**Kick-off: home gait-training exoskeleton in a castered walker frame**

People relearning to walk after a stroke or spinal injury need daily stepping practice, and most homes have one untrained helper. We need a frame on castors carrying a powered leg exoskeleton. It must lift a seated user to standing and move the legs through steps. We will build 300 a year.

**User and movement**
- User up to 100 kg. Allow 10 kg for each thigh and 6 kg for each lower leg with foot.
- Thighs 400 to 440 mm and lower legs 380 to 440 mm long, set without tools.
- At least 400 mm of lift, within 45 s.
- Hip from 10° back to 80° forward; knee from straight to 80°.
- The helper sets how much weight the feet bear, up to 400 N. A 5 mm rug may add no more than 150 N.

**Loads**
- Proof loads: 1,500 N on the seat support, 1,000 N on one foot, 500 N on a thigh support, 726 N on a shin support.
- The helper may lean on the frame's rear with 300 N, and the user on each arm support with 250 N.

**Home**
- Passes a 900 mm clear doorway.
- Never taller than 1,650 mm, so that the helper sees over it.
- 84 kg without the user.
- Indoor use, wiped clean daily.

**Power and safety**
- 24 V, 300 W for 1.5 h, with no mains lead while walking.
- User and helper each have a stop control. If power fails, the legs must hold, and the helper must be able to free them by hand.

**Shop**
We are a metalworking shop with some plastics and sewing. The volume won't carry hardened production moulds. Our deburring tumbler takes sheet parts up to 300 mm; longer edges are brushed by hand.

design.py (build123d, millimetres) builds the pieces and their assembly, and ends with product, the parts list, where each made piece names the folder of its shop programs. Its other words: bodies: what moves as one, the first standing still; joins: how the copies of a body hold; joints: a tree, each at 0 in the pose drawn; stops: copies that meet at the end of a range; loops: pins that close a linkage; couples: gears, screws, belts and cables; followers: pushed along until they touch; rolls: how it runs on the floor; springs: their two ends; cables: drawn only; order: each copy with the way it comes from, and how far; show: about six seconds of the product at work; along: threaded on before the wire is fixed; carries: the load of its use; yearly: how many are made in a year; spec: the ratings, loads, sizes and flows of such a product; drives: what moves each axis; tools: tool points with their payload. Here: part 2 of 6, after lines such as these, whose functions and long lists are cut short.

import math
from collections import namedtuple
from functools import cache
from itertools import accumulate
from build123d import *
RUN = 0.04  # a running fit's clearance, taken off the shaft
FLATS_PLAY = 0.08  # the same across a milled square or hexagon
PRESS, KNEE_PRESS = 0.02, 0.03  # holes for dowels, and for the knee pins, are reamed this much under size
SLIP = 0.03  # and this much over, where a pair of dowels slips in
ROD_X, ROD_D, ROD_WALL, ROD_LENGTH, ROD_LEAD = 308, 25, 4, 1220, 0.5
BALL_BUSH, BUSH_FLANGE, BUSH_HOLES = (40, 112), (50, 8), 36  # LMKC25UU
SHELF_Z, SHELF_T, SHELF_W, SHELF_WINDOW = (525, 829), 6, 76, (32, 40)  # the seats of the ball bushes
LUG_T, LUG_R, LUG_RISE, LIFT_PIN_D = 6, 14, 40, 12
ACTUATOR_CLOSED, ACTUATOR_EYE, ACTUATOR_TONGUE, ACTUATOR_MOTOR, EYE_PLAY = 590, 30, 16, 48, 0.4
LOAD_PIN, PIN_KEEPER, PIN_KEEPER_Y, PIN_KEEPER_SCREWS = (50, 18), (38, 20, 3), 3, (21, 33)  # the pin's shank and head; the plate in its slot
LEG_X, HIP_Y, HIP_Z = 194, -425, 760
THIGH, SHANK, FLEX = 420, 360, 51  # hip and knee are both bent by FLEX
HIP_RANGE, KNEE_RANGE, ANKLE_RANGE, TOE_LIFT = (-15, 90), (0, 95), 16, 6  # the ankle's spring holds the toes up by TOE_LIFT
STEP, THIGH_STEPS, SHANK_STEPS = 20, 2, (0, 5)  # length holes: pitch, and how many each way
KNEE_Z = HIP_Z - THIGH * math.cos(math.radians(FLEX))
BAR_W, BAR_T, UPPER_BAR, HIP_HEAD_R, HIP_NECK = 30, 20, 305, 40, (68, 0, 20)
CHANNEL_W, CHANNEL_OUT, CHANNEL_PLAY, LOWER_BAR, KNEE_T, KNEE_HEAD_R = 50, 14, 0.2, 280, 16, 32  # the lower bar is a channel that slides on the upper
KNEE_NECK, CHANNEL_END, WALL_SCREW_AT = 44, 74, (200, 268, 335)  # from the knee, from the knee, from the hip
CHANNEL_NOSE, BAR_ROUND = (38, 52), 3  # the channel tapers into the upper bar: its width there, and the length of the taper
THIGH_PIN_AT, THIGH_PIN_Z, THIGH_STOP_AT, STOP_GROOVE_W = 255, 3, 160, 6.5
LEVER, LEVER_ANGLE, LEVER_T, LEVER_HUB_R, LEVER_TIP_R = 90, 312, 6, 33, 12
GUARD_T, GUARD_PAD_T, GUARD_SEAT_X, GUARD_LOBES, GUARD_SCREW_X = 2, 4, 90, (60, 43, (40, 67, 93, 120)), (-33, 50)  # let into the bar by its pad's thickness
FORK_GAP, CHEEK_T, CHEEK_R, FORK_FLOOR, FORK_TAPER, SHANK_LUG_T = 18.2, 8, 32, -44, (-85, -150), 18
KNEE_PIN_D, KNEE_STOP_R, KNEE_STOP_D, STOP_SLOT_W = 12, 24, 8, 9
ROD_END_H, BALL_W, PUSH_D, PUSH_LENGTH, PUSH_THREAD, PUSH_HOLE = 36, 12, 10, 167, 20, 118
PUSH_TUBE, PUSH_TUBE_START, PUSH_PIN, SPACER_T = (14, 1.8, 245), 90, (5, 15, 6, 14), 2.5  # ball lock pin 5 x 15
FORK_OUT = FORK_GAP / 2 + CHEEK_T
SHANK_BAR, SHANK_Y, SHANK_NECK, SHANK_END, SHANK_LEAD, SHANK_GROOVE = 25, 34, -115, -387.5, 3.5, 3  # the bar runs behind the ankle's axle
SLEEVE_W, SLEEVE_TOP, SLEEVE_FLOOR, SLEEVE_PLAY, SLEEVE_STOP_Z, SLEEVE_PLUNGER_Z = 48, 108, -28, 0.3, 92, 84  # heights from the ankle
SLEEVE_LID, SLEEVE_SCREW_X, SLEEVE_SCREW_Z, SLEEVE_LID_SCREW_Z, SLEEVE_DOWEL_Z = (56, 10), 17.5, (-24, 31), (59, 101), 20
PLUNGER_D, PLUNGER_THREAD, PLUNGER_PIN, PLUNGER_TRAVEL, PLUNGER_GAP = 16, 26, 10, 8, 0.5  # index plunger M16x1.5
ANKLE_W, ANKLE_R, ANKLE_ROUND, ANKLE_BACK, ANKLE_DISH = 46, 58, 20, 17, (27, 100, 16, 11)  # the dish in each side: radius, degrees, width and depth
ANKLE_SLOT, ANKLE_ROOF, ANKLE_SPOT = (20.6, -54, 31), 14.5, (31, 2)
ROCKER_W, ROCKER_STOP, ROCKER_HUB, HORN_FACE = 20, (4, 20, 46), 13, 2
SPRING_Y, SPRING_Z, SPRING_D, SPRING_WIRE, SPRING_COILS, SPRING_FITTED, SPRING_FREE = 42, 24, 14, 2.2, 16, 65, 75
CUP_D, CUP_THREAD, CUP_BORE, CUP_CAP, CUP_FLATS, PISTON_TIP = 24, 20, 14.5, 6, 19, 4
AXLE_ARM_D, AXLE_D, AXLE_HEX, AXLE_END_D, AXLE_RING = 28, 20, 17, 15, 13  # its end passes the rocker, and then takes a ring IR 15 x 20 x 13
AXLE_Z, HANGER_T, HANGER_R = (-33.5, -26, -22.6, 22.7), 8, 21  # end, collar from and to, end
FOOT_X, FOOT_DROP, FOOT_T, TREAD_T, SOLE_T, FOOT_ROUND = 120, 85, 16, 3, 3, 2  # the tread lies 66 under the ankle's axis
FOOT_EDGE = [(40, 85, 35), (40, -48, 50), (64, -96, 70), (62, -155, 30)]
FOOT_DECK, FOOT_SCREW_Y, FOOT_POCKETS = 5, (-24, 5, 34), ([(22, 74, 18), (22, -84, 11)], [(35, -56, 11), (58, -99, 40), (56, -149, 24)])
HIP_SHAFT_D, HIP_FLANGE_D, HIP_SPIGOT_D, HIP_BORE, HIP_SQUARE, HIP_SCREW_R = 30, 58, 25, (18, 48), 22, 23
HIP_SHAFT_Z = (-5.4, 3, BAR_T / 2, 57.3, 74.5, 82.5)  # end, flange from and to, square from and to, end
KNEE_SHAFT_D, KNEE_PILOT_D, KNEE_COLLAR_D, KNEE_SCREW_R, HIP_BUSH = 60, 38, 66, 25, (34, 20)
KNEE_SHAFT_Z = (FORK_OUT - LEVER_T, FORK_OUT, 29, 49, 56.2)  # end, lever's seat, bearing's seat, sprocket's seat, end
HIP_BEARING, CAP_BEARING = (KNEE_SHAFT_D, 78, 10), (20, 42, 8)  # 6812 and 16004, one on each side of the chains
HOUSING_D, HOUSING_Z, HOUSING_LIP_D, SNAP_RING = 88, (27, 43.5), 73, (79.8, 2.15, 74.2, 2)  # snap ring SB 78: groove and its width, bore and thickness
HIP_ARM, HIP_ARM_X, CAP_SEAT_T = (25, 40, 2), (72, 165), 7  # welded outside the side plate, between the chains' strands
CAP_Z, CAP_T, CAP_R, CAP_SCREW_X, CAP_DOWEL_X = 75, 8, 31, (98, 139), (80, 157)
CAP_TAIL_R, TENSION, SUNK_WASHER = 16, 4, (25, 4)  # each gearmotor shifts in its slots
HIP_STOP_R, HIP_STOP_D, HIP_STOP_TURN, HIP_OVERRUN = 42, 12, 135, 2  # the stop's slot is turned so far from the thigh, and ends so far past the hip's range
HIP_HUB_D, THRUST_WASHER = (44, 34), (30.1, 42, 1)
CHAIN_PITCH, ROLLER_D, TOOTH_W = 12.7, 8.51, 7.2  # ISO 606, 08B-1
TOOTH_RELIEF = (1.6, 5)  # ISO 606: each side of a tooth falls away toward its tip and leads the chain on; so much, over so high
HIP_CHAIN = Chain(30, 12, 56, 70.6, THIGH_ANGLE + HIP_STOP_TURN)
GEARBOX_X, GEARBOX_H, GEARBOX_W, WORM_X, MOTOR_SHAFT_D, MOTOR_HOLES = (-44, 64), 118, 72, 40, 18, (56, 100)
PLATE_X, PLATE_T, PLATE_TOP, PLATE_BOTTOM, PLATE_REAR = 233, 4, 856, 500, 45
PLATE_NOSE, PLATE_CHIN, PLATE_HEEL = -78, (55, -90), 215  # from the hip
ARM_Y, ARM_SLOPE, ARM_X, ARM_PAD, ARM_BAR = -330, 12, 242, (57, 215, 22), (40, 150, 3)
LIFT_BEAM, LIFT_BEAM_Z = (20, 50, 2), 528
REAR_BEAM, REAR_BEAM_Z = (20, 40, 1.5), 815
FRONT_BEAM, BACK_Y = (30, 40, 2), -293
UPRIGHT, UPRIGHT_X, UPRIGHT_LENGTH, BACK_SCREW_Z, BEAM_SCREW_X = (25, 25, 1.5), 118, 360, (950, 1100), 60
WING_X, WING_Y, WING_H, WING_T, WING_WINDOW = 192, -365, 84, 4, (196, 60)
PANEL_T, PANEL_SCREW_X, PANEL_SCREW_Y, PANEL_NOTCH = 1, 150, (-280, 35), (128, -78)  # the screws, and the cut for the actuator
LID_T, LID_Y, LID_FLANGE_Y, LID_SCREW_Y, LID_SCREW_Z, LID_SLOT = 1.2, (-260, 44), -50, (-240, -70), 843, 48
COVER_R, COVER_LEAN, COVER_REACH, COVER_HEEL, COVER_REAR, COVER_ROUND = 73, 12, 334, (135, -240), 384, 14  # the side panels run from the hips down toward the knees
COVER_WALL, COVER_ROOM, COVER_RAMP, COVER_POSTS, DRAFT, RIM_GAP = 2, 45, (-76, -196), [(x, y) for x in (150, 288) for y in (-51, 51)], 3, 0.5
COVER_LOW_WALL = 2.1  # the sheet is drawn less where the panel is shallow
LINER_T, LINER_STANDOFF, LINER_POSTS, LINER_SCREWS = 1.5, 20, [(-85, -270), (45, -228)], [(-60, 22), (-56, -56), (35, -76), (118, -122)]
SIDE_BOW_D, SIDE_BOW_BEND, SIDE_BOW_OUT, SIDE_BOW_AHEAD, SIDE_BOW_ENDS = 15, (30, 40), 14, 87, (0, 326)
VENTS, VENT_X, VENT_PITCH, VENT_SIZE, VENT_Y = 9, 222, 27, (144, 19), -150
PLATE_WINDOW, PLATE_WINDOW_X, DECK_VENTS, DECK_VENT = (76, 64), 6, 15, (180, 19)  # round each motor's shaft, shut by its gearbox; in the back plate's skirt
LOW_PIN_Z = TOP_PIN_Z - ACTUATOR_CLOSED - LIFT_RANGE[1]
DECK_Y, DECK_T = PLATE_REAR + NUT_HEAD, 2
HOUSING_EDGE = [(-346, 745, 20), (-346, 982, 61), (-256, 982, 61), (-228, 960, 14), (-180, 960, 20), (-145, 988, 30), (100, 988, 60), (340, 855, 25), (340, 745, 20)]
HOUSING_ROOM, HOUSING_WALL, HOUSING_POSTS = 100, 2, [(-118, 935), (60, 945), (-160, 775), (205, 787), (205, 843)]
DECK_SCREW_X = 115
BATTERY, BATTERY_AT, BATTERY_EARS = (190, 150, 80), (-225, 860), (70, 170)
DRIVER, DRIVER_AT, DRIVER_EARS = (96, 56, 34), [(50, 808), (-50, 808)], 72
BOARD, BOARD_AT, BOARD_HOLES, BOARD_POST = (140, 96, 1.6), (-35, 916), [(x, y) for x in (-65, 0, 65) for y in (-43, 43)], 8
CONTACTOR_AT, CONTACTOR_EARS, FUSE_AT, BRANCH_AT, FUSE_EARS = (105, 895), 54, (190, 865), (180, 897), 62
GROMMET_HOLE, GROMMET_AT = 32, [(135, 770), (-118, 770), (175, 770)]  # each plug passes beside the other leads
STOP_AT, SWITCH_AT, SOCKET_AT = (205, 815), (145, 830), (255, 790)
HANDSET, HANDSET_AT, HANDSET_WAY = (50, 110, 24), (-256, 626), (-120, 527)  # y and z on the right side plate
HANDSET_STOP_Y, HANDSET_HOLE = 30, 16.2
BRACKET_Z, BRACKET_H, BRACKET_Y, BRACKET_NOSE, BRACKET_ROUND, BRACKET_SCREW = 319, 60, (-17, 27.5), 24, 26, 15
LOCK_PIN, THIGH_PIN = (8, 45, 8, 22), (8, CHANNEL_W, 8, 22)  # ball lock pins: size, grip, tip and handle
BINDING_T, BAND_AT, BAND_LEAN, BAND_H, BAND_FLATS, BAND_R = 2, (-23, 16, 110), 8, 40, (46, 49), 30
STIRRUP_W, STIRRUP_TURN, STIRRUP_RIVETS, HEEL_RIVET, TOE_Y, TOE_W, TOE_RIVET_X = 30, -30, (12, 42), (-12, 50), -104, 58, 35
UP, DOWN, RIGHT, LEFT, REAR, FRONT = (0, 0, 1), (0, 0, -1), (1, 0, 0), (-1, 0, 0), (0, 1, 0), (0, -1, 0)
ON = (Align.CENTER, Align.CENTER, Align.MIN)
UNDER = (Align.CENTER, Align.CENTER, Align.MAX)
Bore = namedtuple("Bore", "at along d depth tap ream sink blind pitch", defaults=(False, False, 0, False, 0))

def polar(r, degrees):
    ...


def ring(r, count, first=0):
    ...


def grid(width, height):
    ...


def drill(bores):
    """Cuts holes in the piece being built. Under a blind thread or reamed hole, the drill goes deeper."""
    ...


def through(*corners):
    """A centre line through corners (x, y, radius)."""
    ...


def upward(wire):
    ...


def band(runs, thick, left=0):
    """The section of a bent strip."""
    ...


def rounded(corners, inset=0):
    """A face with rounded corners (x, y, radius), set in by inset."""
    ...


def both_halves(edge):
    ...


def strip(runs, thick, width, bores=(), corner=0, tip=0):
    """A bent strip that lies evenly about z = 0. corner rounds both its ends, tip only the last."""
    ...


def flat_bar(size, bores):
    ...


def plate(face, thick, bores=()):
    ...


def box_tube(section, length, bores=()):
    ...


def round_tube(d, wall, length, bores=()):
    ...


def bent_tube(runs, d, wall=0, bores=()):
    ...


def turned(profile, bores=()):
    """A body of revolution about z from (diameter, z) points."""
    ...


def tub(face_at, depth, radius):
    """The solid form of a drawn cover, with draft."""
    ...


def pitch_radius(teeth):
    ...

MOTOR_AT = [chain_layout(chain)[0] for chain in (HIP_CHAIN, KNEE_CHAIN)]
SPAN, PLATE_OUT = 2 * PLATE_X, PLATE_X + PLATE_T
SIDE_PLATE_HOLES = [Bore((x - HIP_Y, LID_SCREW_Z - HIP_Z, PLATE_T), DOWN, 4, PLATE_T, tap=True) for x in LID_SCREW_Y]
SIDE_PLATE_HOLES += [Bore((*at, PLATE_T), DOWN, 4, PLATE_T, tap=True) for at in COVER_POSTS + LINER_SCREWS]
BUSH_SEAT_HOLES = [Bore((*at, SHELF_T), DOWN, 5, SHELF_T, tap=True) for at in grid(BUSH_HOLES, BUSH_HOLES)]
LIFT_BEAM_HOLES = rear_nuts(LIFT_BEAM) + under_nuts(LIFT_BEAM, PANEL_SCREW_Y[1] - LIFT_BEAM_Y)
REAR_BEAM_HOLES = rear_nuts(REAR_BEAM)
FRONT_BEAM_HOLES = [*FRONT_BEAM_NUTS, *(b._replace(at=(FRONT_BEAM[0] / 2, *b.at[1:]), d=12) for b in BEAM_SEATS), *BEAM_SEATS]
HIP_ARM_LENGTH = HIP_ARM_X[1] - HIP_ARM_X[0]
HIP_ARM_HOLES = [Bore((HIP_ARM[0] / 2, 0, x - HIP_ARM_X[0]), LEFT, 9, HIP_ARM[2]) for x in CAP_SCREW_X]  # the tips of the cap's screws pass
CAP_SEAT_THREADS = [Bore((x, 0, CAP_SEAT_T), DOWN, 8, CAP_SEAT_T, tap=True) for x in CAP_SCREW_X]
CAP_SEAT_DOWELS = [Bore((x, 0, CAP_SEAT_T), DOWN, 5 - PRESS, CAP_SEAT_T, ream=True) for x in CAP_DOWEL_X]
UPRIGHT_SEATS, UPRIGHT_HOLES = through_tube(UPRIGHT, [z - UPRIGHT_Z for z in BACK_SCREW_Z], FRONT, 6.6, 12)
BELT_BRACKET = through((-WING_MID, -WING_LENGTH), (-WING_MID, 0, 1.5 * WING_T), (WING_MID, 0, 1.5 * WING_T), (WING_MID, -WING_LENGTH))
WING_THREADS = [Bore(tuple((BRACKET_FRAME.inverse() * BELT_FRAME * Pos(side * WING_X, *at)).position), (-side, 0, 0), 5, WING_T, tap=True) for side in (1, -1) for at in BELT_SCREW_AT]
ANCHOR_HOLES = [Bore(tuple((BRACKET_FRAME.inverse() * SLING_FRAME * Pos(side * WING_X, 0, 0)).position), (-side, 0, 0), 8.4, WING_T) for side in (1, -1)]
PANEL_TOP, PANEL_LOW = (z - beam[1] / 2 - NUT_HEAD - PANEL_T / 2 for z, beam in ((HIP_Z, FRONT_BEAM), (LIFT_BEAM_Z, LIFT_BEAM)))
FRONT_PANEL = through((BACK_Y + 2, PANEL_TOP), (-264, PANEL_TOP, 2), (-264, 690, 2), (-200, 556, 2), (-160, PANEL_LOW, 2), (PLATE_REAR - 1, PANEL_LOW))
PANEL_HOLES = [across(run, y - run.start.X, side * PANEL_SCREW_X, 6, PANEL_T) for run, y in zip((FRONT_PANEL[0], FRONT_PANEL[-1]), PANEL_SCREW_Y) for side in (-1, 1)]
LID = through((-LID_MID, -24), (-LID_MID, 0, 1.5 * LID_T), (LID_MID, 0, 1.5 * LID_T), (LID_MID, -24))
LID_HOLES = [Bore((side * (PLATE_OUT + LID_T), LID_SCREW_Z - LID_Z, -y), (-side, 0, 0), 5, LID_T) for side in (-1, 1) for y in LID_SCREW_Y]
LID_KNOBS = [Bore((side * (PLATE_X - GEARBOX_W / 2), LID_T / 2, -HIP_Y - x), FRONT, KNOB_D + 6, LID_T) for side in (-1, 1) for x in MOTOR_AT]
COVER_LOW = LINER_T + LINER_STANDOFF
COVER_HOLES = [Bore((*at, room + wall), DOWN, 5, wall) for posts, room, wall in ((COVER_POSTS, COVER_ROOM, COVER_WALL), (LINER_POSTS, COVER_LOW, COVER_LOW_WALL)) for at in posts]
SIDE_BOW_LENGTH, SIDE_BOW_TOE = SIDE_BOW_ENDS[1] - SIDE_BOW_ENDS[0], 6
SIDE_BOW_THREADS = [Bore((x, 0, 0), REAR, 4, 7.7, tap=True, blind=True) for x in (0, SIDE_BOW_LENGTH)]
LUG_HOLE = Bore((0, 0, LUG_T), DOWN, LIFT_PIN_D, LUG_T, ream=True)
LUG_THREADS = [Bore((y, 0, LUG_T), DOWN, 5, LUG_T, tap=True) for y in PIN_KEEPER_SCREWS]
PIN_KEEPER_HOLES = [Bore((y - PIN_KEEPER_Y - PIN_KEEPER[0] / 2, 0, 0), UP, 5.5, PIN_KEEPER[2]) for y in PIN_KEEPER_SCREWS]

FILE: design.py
def make_side_plate():
    top, low, rear, arm = PLATE_TOP - HIP_Z, PLATE_BOTTOM - HIP_Z, PLATE_REAR - HIP_Y, ARM_Y - HIP_Y
    brow = top - (arm - PLATE_NOSE) * math.tan(math.radians(ARM_SLOPE))
    with BuildPart() as side:
        with BuildSketch():
            add(rounded([(PLATE_NOSE, brow, 8), (PLATE_NOSE, PLATE_CHIN[1], 50), (*PLATE_CHIN, 40), (PLATE_HEEL, low, 30), (rear, low, 3), (rear, top, 3), (arm, top, 10)]))
            Circle(HOUSING_D / 2 + 0.1, mode=Mode.SUBTRACT)
            with Locations(*((x, 0) for x in MOTOR_AT)):  # the gearmotors slide in slots to tension the chains
                with GridLocations(*MOTOR_HOLES, 2, 2):
                    SlotCenterToCenter(2 * TENSION - 2, 9, mode=Mode.SUBTRACT)
                with Locations((PLATE_WINDOW_X, 0)):
                    RectangleRounded(*PLATE_WINDOW, 14, mode=Mode.SUBTRACT)
            with Locations(*((VENT_X + k * VENT_PITCH, VENT_Y) for k in range(VENTS))):
                SlotOverall(*VENT_SIZE, rotation=90, mode=Mode.SUBTRACT)
            with Locations((HANDSET_WAY[0] - HIP_Y, HANDSET_WAY[1] - HIP_Z)):  # the handset may hang on either side
                Circle(HANDSET_HOLE / 2, mode=Mode.SUBTRACT)
        extrude(amount=PLATE_T)
        drill(SIDE_PLATE_HOLES)
    return side.part


def bush_seat_outline():
    root, tip = PLATE_OUT - ROD_X, BUSH_FLANGE[0] / 2 + 3
    with BuildSketch() as outline:
        add(rounded([(root, -SHELF_W / 2, 1), (tip, -tip, 8), (tip, tip, 8), (root, SHELF_W / 2, 1)]))
        with Locations(((root - BUSH_FLANGE[0] / 2) / 2, 0)):
            RectangleRounded(*SHELF_WINDOW, 6, mode=Mode.SUBTRACT)
    return outline.face()


def make_bush_seat():
    """Upper and lower seat are finished first, and welded on with a ground bar through both bores."""
    return plate(bush_seat_outline(), SHELF_T, [Bore((0, 0, SHELF_T), DOWN, BALL_BUSH[0], SHELF_T), *BUSH_SEAT_HOLES])


def make_lift_beam():
    return box_tube(LIFT_BEAM, SPAN, LIFT_BEAM_HOLES)


def make_lift_lug():
    """One on each side of the actuator's eye, welded to the lift beam's underside and front"""
    front, under = PLATE_REAR - LIFT_BEAM[0], LIFT_BEAM_Z - LIFT_BEAM[1] / 2 - LOW_PIN_Z
    rear, rib, top = PLATE_REAR - 2, front - 8, under + LUG_RISE
    outline = [(-LUG_R, -LUG_R, 8), (rear, -LUG_R, 6), (rear, under, 0.5), (front, under, 1), (front, top, 0.5), (rib, top, 3), (rib, LUG_R + 4, 4), (-LUG_R, LUG_R, 8)]
    return plate(rounded(outline), LUG_T, [LUG_HOLE, *LUG_THREADS])


def make_pin_keeper():
    """Its end lies in the load pin's slot, and keeps the pin in and its measuring axis upright"""
    return flat_bar(PIN_KEEPER, PIN_KEEPER_HOLES)


def make_rear_beam():
    return box_tube(REAR_BEAM, SPAN, REAR_BEAM_HOLES)


def make_front_beam():
    return box_tube(FRONT_BEAM, SPAN, FRONT_BEAM_HOLES)


def make_hip_arm():
    return box_tube(HIP_ARM, HIP_ARM_LENGTH, HIP_ARM_HOLES)


def cap_seat_outline():
    y = HIP_ARM[1] / 2 - 2 * HIP_ARM[2]
    return rounded([(HIP_ARM_X[0], -y, 3), (HIP_ARM_X[1], -y, 3), (HIP_ARM_X[1], y, 3), (HIP_ARM_X[0], y, 3)])


def make_cap_seat():
    """It is faced and drilled on the welded side plate, with the hip housing, before the beams join the two sides."""
    return plate(cap_seat_outline(), CAP_SEAT_T, CAP_SEAT_THREADS + CAP_SEAT_DOWELS)


def make_back_upright():
    return box_tube(UPRIGHT, UPRIGHT_LENGTH, UPRIGHT_HOLES)


def make_belt_bracket():
    with BuildPart() as bracket:
        add(strip(BELT_BRACKET, WING_T, WING_H, WING_THREADS + ANCHOR_HOLES, corner=10))
        with BuildSketch(Plane.XZ):
            RectangleRounded(*WING_WINDOW, 12)
        extrude(amount=WING_T, both=True, mode=Mode.SUBTRACT)
    return bracket.part


def make_armrest_bar():
    with BuildPart() as bar:
        with BuildSketch():
            RectangleRounded(ARM_BAR[0], ARM_BAR[1], 8)
        extrude(amount=ARM_BAR[2])
    return bar.part


def make_armrest_pad():
    outline = [(x, y, 14) for x, y in (grid(*ARM_PAD[:2])[k] for k in (0, 2, 3, 1))]
    return tub(lambda inset: rounded(outline, inset), ARM_PAD[2], 8)


def make_front_panel():
    with BuildPart() as panel:
        add(strip(FRONT_PANEL, PANEL_T, SPAN - 2, PANEL_HOLES, corner=3))
        with BuildSketch(Plane.XZ.offset(-PANEL_LOW)):
            with Locations((PLATE_REAR, 0)):
                RectangleRounded(2 * (PLATE_REAR - PANEL_NOTCH[1]), PANEL_NOTCH[0], 12)
        extrude(amount=PANEL_T, both=True, mode=Mode.SUBTRACT)
    return panel.part


def make_lid():
    with BuildPart() as lid:
        extrude(band(LID, LID_T).moved(Pos(0, 0, -LID_FLANGE_Y)), amount=LID_FLANGE_Y - LID_Y[0])
        with Locations((0, 0, -(LID_FLANGE_Y + LID_Y[1]) / 2)):
            Box(SPAN, LID_T, LID_Y[1] - LID_FLANGE_Y)
        with BuildSketch(Plane.XZ):  # the lift actuator passes; open to the rear, so that the lid comes off past it
            SlotCenterPoint((0, -LID_Y[1] / 2), (0, 0), LID_SLOT)
        extrude(amount=LID_T, both=True, mode=Mode.SUBTRACT)
        drill([*LID_HOLES, *LID_KNOBS, Bore((0, LID_T / 2, ACTUATOR_MOTOR), FRONT, 14, LID_T)])  # a long hex key lowers the lift by hand
    return lid.part


def on_edge(ahead, down):
    """A place so far ahead of the hip, and so far down along the side panel's leaning front edge."""
    return tuple(Vector(-ahead, -down).rotate(Axis.Z, -COVER_LEAN))[:2]


LINER_BOW_HOLES = [Bore((*on_edge(SIDE_BOW_AHEAD, down), 0), UP, 4.5, LINER_T) for down in SIDE_BOW_ENDS]
LINER_HOLES = [Bore((*at, LINER_T), DOWN, 4.5, LINER_T) for at in LINER_SCREWS]


def side_panel_form(skin):
    """Its inside, with skin added all round. It is deepest over the chains, and thins toward the knee."""
    brow = on_edge(COVER_R, -COVER_R * math.tan(math.radians(45 - COVER_LEAN / 2)))
    edge = [(*brow, COVER_R), (*on_edge(COVER_R, COVER_REACH), 35), (*COVER_HEEL, 60), (COVER_HEEL[0], -COVER_R, 10), (COVER_REAR, -COVER_R, 25), (COVER_REAR, COVER_R, 25)]
    low = COVER_LOW + skin * (COVER_LOW_WALL / COVER_WALL - 1)
    ramp = through((-COVER_REAR, low), (COVER_RAMP[1], low, 150), (COVER_RAMP[0], COVER_ROOM, 150), (2 * COVER_R, COVER_ROOM))
    high = COVER_ROOM + 5
    with BuildPart() as form:
        loft([rounded(edge, COVER_WALL - skin + z * math.tan(math.radians(DRAFT))).moved(Pos(0, 0, z)) for z in (0, high)], ruled=True)
        extrude(Plane.YZ * band(ramp, high, skin + high / 2), amount=2 * COVER_REAR, both=True, mode=Mode.SUBTRACT)
        fillet([e for e in form.edges() if all(v.Z > 1 for v in e.vertices())], COVER_ROUND - COVER_WALL + skin)
    return form.part


@cache
def make_right_side_panel():
    with BuildPart() as panel:
        add(side_panel_form(COVER_WALL))
        add(side_panel_form(0), mode=Mode.SUBTRACT)
        split(bisect_by=Plane.XY.offset(LINER_T + RIM_GAP))
        drill(COVER_HOLES)
    return panel.part


def make_left_side_panel():
    return mirror(make_right_side_panel(), Plane.YZ)


def make_panel_liner():
    """It shuts the side panel toward the leg, where the side plate ends."""
    rim, (rear, low), inner = SIDE_BOW_AHEAD + 10, COVER_HEEL, -HOUSING_D / 2 - 6
    edge = [(*on_edge(rim, -28), 12), (*on_edge(rim, COVER_REACH + 16), 14), (rear + 1, low - 2, 60), (rear + 1, inner - 10, 5), (inner, inner - 10, 50), (inner, 44, 8)]
    return plate(rounded(edge), LINER_T, [*LINER_HOLES, *LINER_BOW_HOLES, *(Bore((*at, 0), UP, CLINCH_HOLE, LINER_T) for at in LINER_POSTS)])


def side_bow_course():
    """As bent, before its two feet are milled flat."""
    angle, r = SIDE_BOW_BEND
    tip, knee = (y / math.tan(math.radians(angle)) - SIDE_BOW_TOE for y in (-SIDE_BOW_D / 2, SIDE_BOW_OUT))
    return through((tip, -SIDE_BOW_D / 2), (knee, SIDE_BOW_OUT, r), (SIDE_BOW_LENGTH - knee, SIDE_BOW_OUT, r), (SIDE_BOW_LENGTH - tip, -SIDE_BOW_D / 2))


def make_side_bow():
    """It stiffens and guards the side panel's front edge, from under the armrest to the knee."""
    with BuildPart() as bow:
        add(bent_tube(side_bow_course(), SIDE_BOW_D))
        split(bisect_by=Plane.ZX)
        drill(SIDE_BOW_THREADS)
    return bow.part


# ---------------------------------------------------------------- control housing; its x runs to the right, as seen from behind

def on_deck(at, dx=0, dz=0):
    return -(at[0] + dx), at[1] + dz


UNIT_SCREWS = [on_deck(BATTERY_AT, x, z) for x, z in grid(*BATTERY_EARS)]
UNIT_SCREWS += [on_deck(at, 0, up * DRIVER_EARS / 2) for at in DRIVER_AT for up in (-1, 1)]
UNIT_SCREWS += [on_deck(at, side * ears / 2) for at, ears in ((CONTACTOR_AT, CONTACTOR_EARS), (FUSE_AT, FUSE_EARS), (BRANCH_AT, FUSE_EARS)) for side in (-1, 1)]
BOARD_POSTS = [on_deck(BOARD_AT, x, z) for x, z in BOARD_HOLES]
DECK_SCREWS = [(side * DECK_SCREW_X, z) for z in (LIFT_BEAM_Z, REAR_BEAM_Z) for side in (-1, 1)]
CLINCH_NUTS, CLINCH_HOLE, CLINCH_POST_HOLE = UNIT_SCREWS + [on_deck(at) for at in HOUSING_POSTS], 5.4, 4.2
HOUSING_HOLES = [Bore((*on_deck(at), HOUSING_ROOM + HOUSING_WALL), DOWN, d, HOUSING_WALL)
                 for at, d in [*((p, 5) for p in HOUSING_POSTS), (STOP_AT, 22.5), (SWITCH_AT, 20), (SOCKET_AT, 16)]]


def housing_face(inset):
    return rounded([(-x, z, r) for x, z, r in HOUSING_EDGE], inset + 2)


def make_back_plate():
    low = HOUSING_EDGE[0][1]
    skirt = [(PLATE_OUT, low, 8), (PLATE_OUT, PLATE_BOTTOM, 10), (-PLATE_OUT, PLATE_BOTTOM, 10), (-PLATE_OUT, low, 8)]
    with BuildPart() as deck:
        with BuildSketch():
            add(rounded([(-x, z, r) for x, z, r in HOUSING_EDGE + skirt]))
            with Locations(*DECK_SCREWS):
                Circle(3, mode=Mode.SUBTRACT)
            with Locations(*(on_deck(at) for at in GROMMET_AT)):
                Circle(GROMMET_HOLE / 2, mode=Mode.SUBTRACT)
            with Locations((0, (low + PLATE_BOTTOM) / 2 + 14)):
                with GridLocations(VENT_PITCH + 2, 1, DECK_VENTS, 1):
                    SlotOverall(*DECK_VENT, rotation=90, mode=Mode.SUBTRACT)
            with Locations(*CLINCH_NUTS):
                Circle(CLINCH_HOLE / 2, mode=Mode.SUBTRACT)
            with Locations(*BOARD_POSTS):
                Circle(CLINCH_POST_HOLE / 2, mode=Mode.SUBTRACT)
        extrude(amount=DECK_T)
    return deck.part


def housing_inside():
    return tub(lambda inset: housing_face(inset + HOUSING_WALL), HOUSING_ROOM, 11 - HOUSING_WALL)


def make_housing_cover():
    with BuildPart() as cover:
        add(tub(housing_face, HOUSING_ROOM + HOUSING_WALL, 11))
        add(housing_inside(), mode=Mode.SUBTRACT)
        split(bisect_by=Plane.XY.offset(RIM_GAP))
        drill(HOUSING_HOLES)
    return cover.part


def make_controller_board():
    with BuildPart() as board:
        with BuildSketch():
            Rectangle(BOARD[0], BOARD[1])
            with Locations(*BOARD_HOLES):
                Circle(1.6, mode=Mode.SUBTRACT)
        extrude(amount=BOARD[2])
    return board.part


# ---------------------------------------------------------------- hip
# The hip shaft carries the thigh. The hollow knee shaft runs on it in two bushes, and in the large bearing; the small bearing, in the cap, takes the hip shaft's end.
# The large bearing's housing is welded through the side plate and bored with the cap's dowel holes, so both bearings lie in line. The cap lies inside the hip chain's loop.

HOUSING_SEAT, SNAP_Z = KNEE_SHAFT_Z[2] - 0.1, KNEE_SHAFT_Z[2] + HIP_BEARING[2]
HOUSING_OUTSIDE = [(HOUSING_D - 1, HOUSING_Z[1]), (HOUSING_D, HOUSING_Z[1] - 0.5), (HOUSING_D, HOUSING_Z[0] + 0.5), (HOUSING_D - 1, HOUSING_Z[0])]
HOUSING_INSIDE = [(HIP_BEARING[1] + 1, HOUSING_Z[1]), (HIP_BEARING[1], HOUSING_Z[1] - 0.5), (HIP_BEARING[1], HOUSING_SEAT), (HOUSING_LIP_D, HOUSING_SEAT), (HOUSING_LIP_D, HOUSING_Z[0])]
HIP_SHAFT_OUTER = [(CAP_BEARING[0] - 1.6, HIP_SHAFT_Z[5]), (CAP_BEARING[0], HIP_SHAFT_Z[5] - 0.8), (CAP_BEARING[0], HIP_SHAFT_Z[4]), (HIP_SHAFT_D - 2, HIP_SHAFT_Z[4]),
                   (HIP_SHAFT_D - RUN, HIP_SHAFT_Z[4] - 1), (HIP_SHAFT_D - RUN, HIP_SHAFT_Z[2]), (HIP_FLANGE_D, HIP_SHAFT_Z[2]), (HIP_FLANGE_D, HIP_SHAFT_Z[1])]
HIP_SHAFT_INNER = [(HIP_SPIGOT_D - 1, HIP_SHAFT_Z[0]), (HIP_SPIGOT_D - RUN, HIP_SHAFT_Z[0] + 0.5), (HIP_SPIGOT_D - RUN, HIP_SHAFT_Z[1]), (HIP_FLANGE_D, HIP_SHAFT_Z[1])]
HIP_FLANGE_T = HIP_SHAFT_Z[2] - HIP_SHAFT_Z[1]
HIP_FLANGE_HOLES = [*(Bore((*at, HIP_SHAFT_Z[1]), UP, 6, HIP_FLANGE_T, tap=True) for at in ring(HIP_SCREW_R, 6, 30)), Bore((HIP_SCREW_R, 0, HIP_SHAFT_Z[1]), UP, 5, HIP_FLANGE_T, ream=True)]
HIP_END_THREAD = Bore((0, 0, HIP_SHAFT_Z[5]), DOWN, 6, 13, tap=True, blind=True)
KNEE_CLIP, KNEE_CLIP_Z = (57, 2.15), KNEE_SHAFT_Z[2] + HIP_BEARING[2]  # groove for DIN 471 60 x 2
KNEE_SHAFT_OUTER = [(KNEE_PILOT_D - 1, KNEE_SHAFT_Z[4]), (KNEE_PILOT_D - RUN, KNEE_SHAFT_Z[4] - 0.5), (KNEE_PILOT_D - RUN, KNEE_SHAFT_Z[3]), (KNEE_SHAFT_D - 1.6, KNEE_SHAFT_Z[3]),
                    (KNEE_SHAFT_D, KNEE_SHAFT_Z[3] - 0.8), (KNEE_SHAFT_D, KNEE_SHAFT_Z[2]), (KNEE_COLLAR_D, KNEE_SHAFT_Z[2]), (KNEE_COLLAR_D, KNEE_SHAFT_Z[1])]
KNEE_SHAFT_INNER = [(KNEE_PILOT_D - 1, KNEE_SHAFT_Z[0]), (KNEE_PILOT_D - RUN, KNEE_SHAFT_Z[0] + 0.5), (KNEE_PILOT_D - RUN, KNEE_SHAFT_Z[1]), (KNEE_COLLAR_D, KNEE_SHAFT_Z[1])]
KNEE_SHAFT_BORE = [(HIP_BUSH[0] + 1, KNEE_SHAFT_Z[4]), (HIP_BUSH[0], KNEE_SHAFT_Z[4] - 0.5), (HIP_BUSH[0], KNEE_SHAFT_Z[0] + 0.5), (HIP_BUSH[0] + 1, KNEE_SHAFT_Z[0])]
KNEE_SCREW_AT = ring(KNEE_SCREW_R, 6, 30)
LEVER_THREADS, SPROCKET_THREADS = ([Bore((*at, z), way, 5, 11.5, tap=True, blind=True) for at in KNEE_SCREW_AT] for z, way in ((KNEE_SHAFT_Z[1], UP), (KNEE_SHAFT_Z[3], DOWN)))
LEVER_SCREWS, LEVER_EYE = [Bore((*at, 0), UP, 5.5, LEVER_T, sink=11.2) for at in KNEE_SCREW_AT], Bore((LEVER, 0, 0), UP, 8.2, LEVER_T)
HIP_HUB_Z = (HIP_SHAFT_Z[3] - HIP_CHAIN.z, CAP_Z - HIP_CHAIN.z)
HIP_STOP_AT = polar(HIP_STOP_R, 270 - sum(HIP_RANGE) / 2 + HIP_STOP_TURN)
CAP_BORE = CAP_BEARING[1] - 1.5 * PRESS
CAP_SCREW_HOLES = [Bore((x, 0, CAP_T), DOWN, 9, CAP_T) for x in CAP_SCREW_X]
CAP_FITS = [Bore((*HIP_STOP_AT, CAP_T), DOWN, HIP_STOP_D - PRESS, CAP_T, ream=True), *(Bore((x, 0, CAP_T), DOWN, 5, CAP_T, ream=True) for x in CAP_DOWEL_X)]
GUARD_HOLES = [Bore((x, 0, 0), UP, 4.5, GUARD_T) for x in GUARD_SCREW_X]


def grooved(profile, d, groove, z):
    """The profile, which runs downward, with a circlip groove from z up."""
    k = next(i for i, p in enumerate(profile) if p[1] < z)
    return list(dict.fromkeys([*profile[:k], (d, z + groove[1]), (groove[0], z + groove[1]), (groove[0], z), (d, z), *profile[k:]]))


def wrapped(*circles):
    """The face that a string round the circles (x, y, r), taken anticlockwise, encloses."""
    normals = [math.degrees(math.atan2(b[1] - a[1], b[0] - a[0]) - math.acos((a[2] - b[2]) / math.dist(a[:2], b[:2]))) for a, b in zip(circles, circles[1:] + circles[:1])]
    spot = lambda c, angle: Vector(c[:2]) + Vector(*polar(c[2], angle))
    edges = []
    for k, c in enumerate(circles):
        arc = (normals[k] - normals[k - 1]) % 360
        edges.append(Edge.make_three_point_arc(*(spot(c, normals[k - 1] + f * arc) for f in (0, 0.5, 1))))
        edges.append(Edge.make_line(spot(c, normals[k]), spot(circles[(k + 1) % len(circles)], normals[k])))
    return upward(Wire(edges))


def make_hip_housing():
    return turned(HOUSING_OUTSIDE + grooved(HOUSING_INSIDE, HIP_BEARING[1], SNAP_RING[:2], SNAP_Z)[::-1])


def hip_square():
    with BuildSketch() as square:
        Rectangle(HIP_SQUARE - FLATS_PLAY, HIP_SQUARE - FLATS_PLAY)
    return square.face()


def make_hip_shaft():
    d, floor = HIP_BORE[0], HIP_SHAFT_Z[0] + HIP_BORE[1]
    with BuildPart() as shaft:
        add(turned([*HIP_SHAFT_OUTER, *HIP_SHAFT_INNER[-2::-1], (d, HIP_SHAFT_Z[0]), (d, floor), (0, floor), (0, HIP_SHAFT_Z[5])], [*HIP_FLANGE_HOLES, HIP_END_THREAD]))
        with BuildSketch(Plane.XY.offset(HIP_SHAFT_Z[3])):  # the sprocket sits on this square, and the end screw clamps it
            Circle(HIP_SHAFT_D)
            add(hip_square(), mode=Mode.SUBTRACT)
        extrude(amount=HIP_SHAFT_Z[4] - HIP_SHAFT_Z[3], mode=Mode.SUBTRACT)
    return shaft.part


def make_knee_shaft():
    outer = grooved(KNEE_SHAFT_OUTER, KNEE_SHAFT_D, KNEE_CLIP, KNEE_CLIP_Z)
    return turned([*outer, *KNEE_SHAFT_INNER[-2::-1], *KNEE_SHAFT_BORE[::-1]], LEVER_THREADS + SPROCKET_THREADS)


def tip_radius(teeth):
    return pitch_radius(teeth) + 0.3 * ROLLER_D


def teeth_outline(teeth):
    """A gap lies toward +x."""
    r, seat = pitch_radius(teeth), 0.51 * ROLLER_D
    flank = Vector(*polar(seat, 122))
    out = flank + Vector(*polar(8, 32))
    with BuildSketch() as outline:
        Circle(tip_radius(teeth))
        with PolarLocations(r, teeth):
            Circle(seat, mode=Mode.SUBTRACT)
            Polygon((flank.X, -flank.Y), (out.X, -out.Y), (out.X, out.Y), (flank.X, flank.Y), align=None, mode=Mode.SUBTRACT)
    return outline.face()


def arc_slot(r, swing, dowel, width):
    """A slot about +x in which a dowel swings so many degrees."""
    half = swing / 2 - math.degrees(math.asin((width - dowel) / 2 / r))
    with BuildSketch() as slot:
        SlotArc(Edge.make_circle(r, start_angle=-half, end_angle=half), width)
    return slot.sketch.face()


def hip_slots():
    """The cap's dowel runs in the first, and is the hip's hard stop; the second saves weight."""
    return [arc_slot(HIP_STOP_R, HIP_RANGE[1] - HIP_RANGE[0] + 2 * HIP_OVERRUN, HIP_STOP_D, HIP_STOP_D + 1).rotate(Axis.Z, turn) for turn in (0, 180)]

def make_hip_sprocket():
    tip, side, (relief, high) = tip_radius(HIP_CHAIN.teeth), TOOTH_W / 2, TOOTH_RELIEF
    with BuildPart() as sprocket:
        extrude(teeth_outline(HIP_CHAIN.teeth), amount=side, both=True)
        with BuildSketch(Plane.XZ):
            Polygon((tip - high, side), (tip + high, side - 2 * relief), (tip + high, side), align=None)
            mirror(about=Plane.XZ)
        revolve(axis=Axis.Z, mode=Mode.SUBTRACT)
        Cylinder(HIP_HUB_D[0] / 2, -HIP_HUB_Z[0], align=UNDER)
        Cylinder(HIP_HUB_D[1] / 2, HIP_HUB_Z[1], align=ON)
        extrude(hip_slots(), amount=TOOTH_W, both=True, mode=Mode.SUBTRACT)
        with BuildSketch():
            Rectangle(HIP_SQUARE, HIP_SQUARE, rotation=-HIP_STOP_TURN)
        extrude(amount=CAP_Z, both=True, mode=Mode.SUBTRACT)
    return sprocket.part


def lever_outline():
    return wrapped((0, 0, LEVER_HUB_R), (LEVER, 0, LEVER_TIP_R))


def make_knee_lever():
    return plate(lever_outline(), LEVER_T, [Bore((0, 0, 0), UP, KNEE_PILOT_D, LEVER_T), LEVER_EYE, *LEVER_SCREWS])


def cap_outline():
    return wrapped((0, 0, CAP_R), (CAP_DOWEL_X[1] - 4, 0, CAP_TAIL_R))


def make_bearing_cap():
    return plate(cap_outline(), CAP_T, [Bore((0, 0, 0), UP, CAP_BORE, CAP_T), *CAP_SCREW_HOLES, *CAP_FITS])


def guard_outline():
    reach, r, angles = GUARD_LOBES
    return wrapped((0, 0, HIP_HEAD_R), *((*polar(reach, a), r) for a in angles))


def make_hip_guard():
    """It turns with the thigh, and keeps the user's hip and clothes from the knee lever."""
    return plate(guard_outline(), GUARD_T, GUARD_HOLES)


def make_hip_pad():
    """The guard's screw heads lie sunk in its holes."""
    return plate(guard_outline(), GUARD_PAD_T, [b._replace(d=9, depth=GUARD_PAD_T) for b in GUARD_HOLES])


# ---------------------------------------------------------------- thigh and knee; x runs from the hip to the knee

THIGH_SET = THIGH_STEPS * STEP
THIGH_HOLES = [k * STEP for k in range(-THIGH_STEPS, THIGH_STEPS + 1)]
RECESS_D, CHANNEL_IN, STOP_GROOVE_FLOOR = HIP_FLANGE_D + 0.6, -(BAR_T + CHANNEL_PLAY) / 2, CHANNEL_OUT - 8.5
GUARD_SEAT = GUARD_PAD_T - BAR_T / 2
UPPER_BAR_WEB = HIP_SHAFT_Z[1] - GUARD_SEAT
UPPER_BAR_FITS = [Bore((0, 0, GUARD_SEAT), UP, HIP_SPIGOT_D, UPPER_BAR_WEB, ream=True), Bore((HIP_SCREW_R, 0, GUARD_SEAT), UP, 5 - PRESS, UPPER_BAR_WEB, ream=True)]
UPPER_BAR_SCREWS = [Bore((*at, GUARD_SEAT), UP, 6.6, UPPER_BAR_WEB, sink=13.5) for at in ring(HIP_SCREW_R, 6, 30)]
GUARD_THREADS = [Bore((x, 0, GUARD_SEAT), UP, 4, 7.5, tap=True, blind=True) for x in GUARD_SCREW_X]
LENGTH_HOLES = [Bore((THIGH_PIN_AT + x, BAR_W / 2, THIGH_PIN_Z), FRONT, THIGH_PIN[0] + 0.2, BAR_W) for x in THIGH_HOLES]
THIGH_PIN_HOLE = Bore((THIGH_PIN_AT - THIGH, CHANNEL_W / 2, THIGH_PIN_Z), FRONT, THIGH_PIN[0] + 0.1, CHANNEL_W)
THIGH_STOP_THREAD = Bore((THIGH_STOP_AT - THIGH, 0, CHANNEL_OUT), DOWN, 6, CHANNEL_OUT + CHANNEL_IN, tap=True)
WALL_SCREWS = [(u, side * (BAR_W + CHANNEL_W) / 4) for u in WALL_SCREW_AT for side in (-1, 1)]
WALL_THREADS = [Bore((u - THIGH, n, CHANNEL_IN), UP, 5, 13.5, tap=True, blind=True) for u, n in WALL_SCREWS]
KNEE_BORE = Bore((0, 0, KNEE_T / 2), DOWN, KNEE_PIN_D - KNEE_PRESS, KNEE_T, ream=True)
KNEE_SWING = KNEE_RANGE[1] - KNEE_RANGE[0]
KNEE_STOP_AT, LUG_AT = polar(KNEE_STOP_R, 270 - KNEE_SWING / 2), polar(LEVER, LEVER_ANGLE)
FORK_FITS = [Bore((*at, FORK_OUT), DOWN, d, 2 * FORK_OUT, ream=True) for at, d in (((0, 0), KNEE_PIN_D + 2), (KNEE_STOP_AT, KNEE_STOP_D - PRESS))]
SHANK_LUG_THREAD = Bore((*LUG_AT, SHANK_LUG_T / 2), DOWN, 8, SHANK_LUG_T, tap=True)
KNEE_GRIP = FORK_OUT + 0.3  # the pin's head and washer stand clear of the cheeks
KNEE_PIN = [(KNEE_PIN_D - 1, KNEE_GRIP), (KNEE_PIN_D, KNEE_GRIP - 0.5), (KNEE_PIN_D, -KNEE_GRIP), (17, -KNEE_GRIP), (17, -KNEE_GRIP - 2.5), (16, -KNEE_GRIP - 3)]
KNEE_PIN_THREAD = Bore((0, 0, KNEE_GRIP), DOWN, 6, 13, tap=True, blind=True)
PUSH_ROD_START = ROD_END_H - 14  # each rod is screwed 14 mm into its rod end
PUSH_ROD_NOSE = [(6.4, 0), (8, -0.8), (8, 2.5 - PUSH_THREAD - 3), (6.2, 2.5 - PUSH_THREAD - 3), (6.2, -PUSH_THREAD - 3), (PUSH_D, -PUSH_THREAD - 3)]
PUSH_ROD_HOLES = [Bore((PUSH_D / 2, 0, x - PUSH_HOLE), LEFT, PUSH_PIN[0] + 0.1, PUSH_D) for x in THIGH_HOLES]
PUSH_TUBE_HOLES = [Bore((PUSH_TUBE[0] / 2, 0, x - PUSH_TUBE_START), LEFT, PUSH_PIN[0] + 0.1, PUSH_TUBE[0])
                   for x in (PUSH_ROD_START + PUSH_HOLE, THIGH - PUSH_ROD_START - PUSH_HOLE + THIGH_SET)]  # for the lock pin, and for the lower rod's bolt
SPACER_D, SPACER_BORE, LUG_SPACER_D, LUG_SPACER_T = 12, 8.2, 19, FORK_OUT + SPACER_T - SHANK_LUG_T / 2
LUG_SPACER = [(SPACER_D, LUG_SPACER_T), (SPACER_D, LUG_SPACER_T - SPACER_T), (LUG_SPACER_D, 2), (LUG_SPACER_D, 0)]


def upper_bar_outline():
    with BuildSketch() as outline:
        add(wrapped((0, 0, HIP_HEAD_R), HIP_NECK))
        with Locations((UPPER_BAR / 2, 0)):
            RectangleRounded(UPPER_BAR, BAR_W, 6)
        fillet([v for v in outline.vertices() if abs(math.dist((v.X, v.Y), HIP_NECK[:2]) - HIP_NECK[2]) < 1e-4 and abs(abs(v.Y) - BAR_W / 2) < 1e-4], 20)
    return outline.face()


def lower_bar_outline():
    with BuildSketch() as outline:
        Circle(KNEE_HEAD_R)
        edge = [(0, CHANNEL_W / 2, 3), (CHANNEL_NOSE[1] - LOWER_BAR, CHANNEL_W / 2, 100), (-LOWER_BAR, CHANNEL_NOSE[0] / 2, 3.5)]
        add(rounded(edge + [(x, -y, r) for x, y, r in edge[::-1]]))
        fillet([v for v in outline.vertices() if abs(math.hypot(v.X, v.Y) - KNEE_HEAD_R) < 1e-4 and abs(v.Y) > 1], 25)
    return outline.face()


def stop_groove(plane, travel):
    """An M6 screw runs here, and stops a bar at its first and last length hole"""
    with BuildSketch(plane) as groove:
        SlotOverall(travel + 6, STOP_GROOVE_W)
    return groove.sketch.face()


def thigh_groove():
    return stop_groove(Plane((THIGH_STOP_AT, 0, STOP_GROOVE_FLOOR), RIGHT, UP), 2 * THIGH_SET)


def channel():
    """Open toward the hip. The thigh shell's wall closes it into a box."""
    with BuildSketch(Plane.XY.offset(CHANNEL_IN)) as inside:
        with Locations((-CHANNEL_END, 0)):
            RectangleRounded(LOWER_BAR - CHANNEL_END + 8, BAR_W + CHANNEL_PLAY, 6.5, align=(Align.MAX, Align.CENTER))
    return inside.sketch.face()


def knee_slot():
    """The fork's dowel runs here, between the cheeks, and stops the knee at straight and at full bend"""
    return arc_slot(KNEE_STOP_R, KNEE_SWING, KNEE_STOP_D, STOP_SLOT_W)


def make_upper_thigh_bar():
    with BuildPart() as bar:
        extrude(upper_bar_outline(), amount=BAR_T / 2, both=True)
        fillet(bar.faces().sort_by(Axis.Z)[-1].edges(), BAR_ROUND)
        with Locations((0, 0, HIP_SHAFT_Z[1])):
            Cylinder(RECESS_D / 2, BAR_T, align=ON, mode=Mode.SUBTRACT)
        with Locations((GUARD_SEAT_X, 0, GUARD_SEAT)):
            Box(UPPER_BAR, 3 * HIP_HEAD_R, BAR_T, align=(Align.MAX, Align.CENTER, Align.MAX), mode=Mode.SUBTRACT)
        extrude(thigh_groove(), amount=BAR_T, mode=Mode.SUBTRACT)
        drill(UPPER_BAR_FITS + UPPER_BAR_SCREWS + GUARD_THREADS + LENGTH_HOLES)
    return bar.part


def make_lower_thigh_bar():
    with BuildPart() as bar:
        extrude(lower_bar_outline().moved(Pos(0, 0, CHANNEL_IN)), amount=CHANNEL_OUT - CHANNEL_IN)
        fillet(bar.faces().sort_by(Axis.Z)[-1].edges(), BAR_ROUND)
        for way, up in ((1, Align.MIN), (-1, Align.MAX)):  # thinner where the fork grips it
            with Locations((-KNEE_NECK, 0, way * KNEE_T / 2)):
                Box(2 * KNEE_NECK, 2 * CHANNEL_W, BAR_T, align=(Align.MIN, Align.CENTER, up), mode=Mode.SUBTRACT)
        extrude(channel(), amount=BAR_T + CHANNEL_PLAY, mode=Mode.SUBTRACT)
        extrude(knee_slot(), amount=KNEE_T, both=True, mode=Mode.SUBTRACT)
        drill([KNEE_BORE, THIGH_PIN_HOLE, THIGH_STOP_THREAD, *WALL_THREADS])
    return bar.part


def make_knee_pin():
    return turned([*KNEE_PIN, (0, KNEE_PIN[-1][1]), (0, KNEE_PIN[0][1])], [KNEE_PIN_THREAD])


def make_push_rod():
    return turned([*PUSH_ROD_NOSE, (PUSH_D, 0.5 - PUSH_LENGTH), (PUSH_D - 1, -PUSH_LENGTH), (0, -PUSH_LENGTH), (0, 0)], PUSH_ROD_HOLES)


def make_push_tube():
    return round_tube(*PUSH_TUBE, PUSH_TUBE_HOLES)


def make_rod_end_spacer():
    return round_tube(SPACER_D, (SPACER_D - SPACER_BORE) / 2, SPACER_T)


def make_lug_spacer():
    return turned([*LUG_SPACER, (SPACER_BORE, 0), (SPACER_BORE, LUG_SPACER_T)])


# ---------------------------------------------------------------- shank, ankle and foot
# Shank, ankle housing, axle and hanger are drawn as seen from the right; the sleeve and its lid as seen from behind.
# The foot swings about the middle of the wheel-shaped housing, which lies level with the user's own ankle.

SHANK_SET, SLEEVE_WAY = SHANK_STEPS[1] * STEP, SHANK_BAR + SLEEVE_PLAY
SLEEVE_BACK, ANKLE_FACE = SHANK_Y + SLEEVE_WAY / 2, ANKLE_W / 2 - ANKLE_SPOT[1]
SHANK_BRACKET_HOLES = [Bore((SHANK_Y, BRACKET_Z - KNEE_Z + up * BRACKET_SCREW, SHANK_BAR / 2), DOWN, 6.6, SHANK_BAR) for up in (-1, 1)]
SHANK_LENGTH_HOLES = [Bore((SHANK_Y + SHANK_BAR / 2, SLEEVE_PLUNGER_Z - SHANK - k * STEP, 0), LEFT, PLUNGER_PIN + 0.2, 9, blind=True) for k in range(SHANK_STEPS[0], SHANK_STEPS[1] + 1)]
SLEEVE_THREAD = Bore((0, SLEEVE_PLUNGER_Z, SLEEVE_LID[1]), DOWN, PLUNGER_D, SLEEVE_LID[1], tap=True, pitch=1.5)
SLEEVE_STOPS = [Bore((side * SLEEVE_W / 2, SLEEVE_STOP_Z, SHANK_Y), (-side, 0, 0), 6, (SLEEVE_W - SHANK_BAR) / 2, tap=True) for side in (1, -1)]
SLEEVE_HOLES = [Bore((side * SLEEVE_SCREW_X, z, SLEEVE_BACK), DOWN, 5.5, SLEEVE_BACK - ANKLE_BACK) for z in SLEEVE_SCREW_Z for side in (-1, 1)]
SLEEVE_DOWELS = [Bore((side * SLEEVE_SCREW_X, SLEEVE_DOWEL_Z, ANKLE_BACK), UP, 5 + SLIP, 9, ream=True, blind=True) for side in (-1, 1)]
SLEEVE_LID_HOLES = [Bore((side * SLEEVE_SCREW_X, z, SLEEVE_LID[1]), DOWN, 5.5, SLEEVE_LID[1]) for z in SLEEVE_LID_SCREW_Z for side in (-1, 1)]
SLEEVE_LID_THREADS = [Bore((*b.at[:2], SLEEVE_BACK), DOWN, 5, 11.5, tap=True, blind=True) for b in SLEEVE_LID_HOLES]
CUP_SEAT = Bore((0, -SPRING_Y, SLEEVE_BACK), DOWN, CUP_THREAD, SLEEVE_BACK - ANKLE_BACK, tap=True, pitch=1.5)
ANKLE_BORE = Bore((0, 0, ANKLE_FACE), DOWN, AXLE_D + 3, 2 * ANKLE_FACE, ream=True)
ANKLE_THREADS = [Bore((ANKLE_BACK, b.at[1], b.at[0]), LEFT, 5, 11.5, tap=True, blind=True) for b in SLEEVE_HOLES]
ANKLE_DOWELS = [Bore((ANKLE_BACK, b.at[1], b.at[0]), LEFT, 5 - PRESS, 9, ream=True, blind=True) for b in SLEEVE_DOWELS]
CUP_FOOT, CUP_ROOF = ANKLE_BACK + 0.5, SPRING_Z + SPRING_FITTED
CUP_TOP, CUP_RELIEF = CUP_ROOF + CUP_CAP, (CUP_THREAD - 2.2, 2.65)
CUP_NOSE = [(CUP_THREAD - 2, CUP_FOOT), (CUP_THREAD, CUP_FOOT + 1), (CUP_THREAD, SLEEVE_BACK), (CUP_D, SLEEVE_BACK), (CUP_D, CUP_TOP)]
CUP_HOLE = Bore((0, 0, CUP_TOP), DOWN, 6.2, CUP_CAP)
HORN_LOW, HORN_HIGH = (HORN_FACE / math.cos(math.radians(a)) - (SPRING_Y - math.copysign(PISTON_TIP / 2, a)) * math.tan(math.radians(a)) for a in (TOE_LIFT, -ANKLE_RANGE))
PISTON = [(PISTON_TIP, HORN_LOW), (SPRING_D, HORN_LOW + (SPRING_D - PISTON_TIP) / 2), (SPRING_D, SPRING_Z)]
PISTON_THREAD = Bore((0, 0, SPRING_Z), DOWN, 6, 11, tap=True, blind=True)
PISTON_TRAVEL = HORN_HIGH - HORN_LOW
AXLE = [(AXLE_END_D - 1, AXLE_Z[3]), (AXLE_END_D - RUN, AXLE_Z[3] - 0.5), (AXLE_END_D - RUN, ROCKER_W / 2), (AXLE_D - 2, ROCKER_W / 2), (AXLE_D - RUN, ROCKER_W / 2 - 1),
        (AXLE_D - RUN, AXLE_Z[2]), (AXLE_ARM_D, AXLE_Z[2])]
AXLE_STUB = [(AXLE_D - 2, AXLE_Z[0]), (AXLE_D - RUN, AXLE_Z[0] + 1), (AXLE_D - RUN, AXLE_Z[1]), (AXLE_ARM_D, AXLE_Z[1])]
AXLE_STUB_THREAD = Bore((0, 0, AXLE_Z[0]), UP, 6, 13, tap=True, blind=True)
AXLE_END_THREAD, AXLE_HEXES = Bore((0, 0, AXLE_Z[3]), DOWN, 8, 14, tap=True, blind=True), ((-ANKLE_SLOT[0] / 2, ANKLE_SLOT[0] / 2), AXLE_Z[:2])
HANGER_HOLES = [Bore((y, FOOT_T / 2 - FOOT_DROP, HANGER_T), DOWN, 8.4, HANGER_T) for y in FOOT_SCREW_Y]
FOOT_THREADS = [Bore((side * FOOT_EDGE[0][0], y, FOOT_T / 2), (-side, 0, 0), 8, FOOT_EDGE[0][0] - FOOT_POCKETS[0][0][0], tap=True) for side in (1, -1) for y in FOOT_SCREW_Y]
FOOT_RIVETS = [HEEL_RIVET, *(tuple(Vector(BAND_AT[:2]) + Vector(*polar(s, STIRRUP_TURN)))[:2] for s in STIRRUP_RIVETS), (-TOE_RIVET_X, TOE_Y), (TOE_RIVET_X, TOE_Y)]
FOOT_RIVET_HOLES = [Bore((*at, FOOT_T), DOWN, 4.2, FOOT_DECK) for at in FOOT_RIVETS]
FOOT_DECK_HOLES = list(dict.fromkeys(b._replace(at=(side * b.at[0], *b.at[1:])) for b in FOOT_RIVET_HOLES for side in (1, -1)))  # for either foot


def shank_groove(side):
    return stop_groove(Plane((SHANK_Y, SLEEVE_STOP_Z - SHANK - SHANK_SET / 2, side * (SHANK_BAR / 2 - SHANK_GROOVE)), REAR, (0, 0, side)), SHANK_SET)


def shank_outline(lug=False):
    front, rear = SHANK_Y - SHANK_BAR / 2, SHANK_Y + SHANK_BAR / 2
    reach, level = round(LUG_AT[0]) + LEVER_TIP_R, round(LUG_AT[1])
    back = [(CHEEK_R, -40, 12), (reach, level + 8, 11), (reach, level - 10, 11), (rear, SHANK_NECK, 30)] if lug else [(CHEEK_R, -48, 60), (rear, SHANK_NECK + 16, 60)]
    return rounded([(front, SHANK_END, BAR_ROUND + 0.5), (front, SHANK_NECK, 80), (-CHEEK_R, -9, CHEEK_R), (-CHEEK_R, CHEEK_R, CHEEK_R - 0.5), (CHEEK_R, CHEEK_R, CHEEK_R - 0.5),
                    *back, (rear, SHANK_END, BAR_ROUND + 0.5)])


def fork_slot():
    with BuildSketch(Plane.YZ) as slot:
        with Locations((FORK_FLOOR, 0)):
            RectangleRounded(CHEEK_R - FORK_FLOOR + FORK_GAP, FORK_GAP, 8.5, align=(Align.MIN, Align.CENTER))
    return slot.sketch.face()


def make_shank_bar():
    """The knee's fork, the push rod's lug and the bar are one piece."""
    half = SHANK_BAR / 2
    flank = [(FORK_TAPER[0], FORK_OUT), (FORK_TAPER[1], half), (SHANK_END + SHANK_LEAD, half), (SHANK_END - 1, half - SHANK_LEAD - 1), (SHANK_END - 1, SHANK_BAR), (FORK_TAPER[0], SHANK_BAR)]
    with BuildPart() as bar:
        extrude(shank_outline(), amount=FORK_OUT, both=True)
        fillet(bar.edges().filter_by(Plane.XY), BAR_ROUND)
        extrude(shank_outline(lug=True), amount=SHANK_LUG_T / 2, both=True)
        with BuildSketch(Plane.YZ):
            Polygon(*flank[::-1], align=None)
            mirror(about=Plane.XZ)
        extrude(amount=LEVER, both=True, mode=Mode.SUBTRACT)
        extrude(fork_slot(), amount=LEVER, both=True, mode=Mode.SUBTRACT)
        for side in (-1, 1):
            extrude(shank_groove(side), amount=SHANK_GROOVE, mode=Mode.SUBTRACT)
        drill([*FORK_FITS, SHANK_LUG_THREAD, *SHANK_BRACKET_HOLES, *SHANK_LENGTH_HOLES])
    return bar.part


def sleeve_outline(low=-ANKLE_R, corner=SLEEVE_W / 2 - 1):
    return rounded(both_halves([(SLEEVE_W / 2, SLEEVE_TOP, 4), (SLEEVE_W / 2, low, corner)]))


def sleeve_way():
    return rounded(both_halves([(SLEEVE_WAY / 2, SLEEVE_TOP + 12, 5.5), (SLEEVE_WAY / 2, SLEEVE_FLOOR, 5.5)]))


def make_ankle_sleeve():
    """The shank slides in its channel, under the lid. Its front shuts the ankle housing, and its foot holds the spring's cup."""
    with BuildPart() as sleeve:
        extrude(sleeve_outline().moved(Pos(0, 0, ANKLE_BACK)), amount=SLEEVE_BACK - ANKLE_BACK)
        fillet(sleeve.faces().sort_by(Axis.Z)[0].edges(), BAR_ROUND)
        extrude(sleeve_way().moved(Pos(0, 0, SLEEVE_BACK)), amount=-SLEEVE_WAY, mode=Mode.SUBTRACT)
        drill([CUP_SEAT, *SLEEVE_HOLES, *SLEEVE_DOWELS, *SLEEVE_LID_THREADS, *SLEEVE_STOPS])
    return sleeve.part


def make_sleeve_lid():
    return plate(sleeve_outline(SLEEVE_TOP - SLEEVE_LID[0], 4), SLEEVE_LID[1], [SLEEVE_THREAD, *SLEEVE_LID_HOLES])


def ankle_outline():
    with BuildSketch() as outline:
        SlotCenterPoint((ANKLE_BACK, 0), (0, 0), 2 * ANKLE_R)
        split(bisect_by=Plane.YZ.offset(ANKLE_BACK), keep=Keep.BOTTOM)
    return outline.face()


def ankle_dish():
    r, swing, width, _ = ANKLE_DISH
    return arc_slot(r, swing, width, width).rotate(Axis.Z, 180)


def rocker_pocket():
    width, low, high = ANKLE_SLOT
    return Plane.YZ.offset(ANKLE_BACK) * rounded([(z, x, 6.5) for z, x in ((low, -width / 2), (high, -width / 2), (high, width / 2), (low, width / 2))])


def make_ankle_housing():
    with BuildPart() as housing:
        extrude(ankle_outline(), amount=ANKLE_W / 2, both=True)
        fillet([e for e in housing.edges().filter_by(Plane.XY) if e.center().X < ANKLE_BACK - 1], ANKLE_ROUND)
        for side in (-1, 1):
            extrude(ankle_dish().moved(Pos(0, 0, side * ANKLE_W / 2)), amount=ANKLE_DISH[3], both=True, mode=Mode.SUBTRACT)
            drill([Bore((0, 0, side * ANKLE_W / 2), (0, 0, -side), *ANKLE_SPOT)])
        extrude(rocker_pocket(), amount=-ANKLE_BACK - ANKLE_ROOF, mode=Mode.SUBTRACT)  # the rocker swings here
        drill([ANKLE_BORE, *ANKLE_THREADS, *ANKLE_DOWELS])
    return housing.part
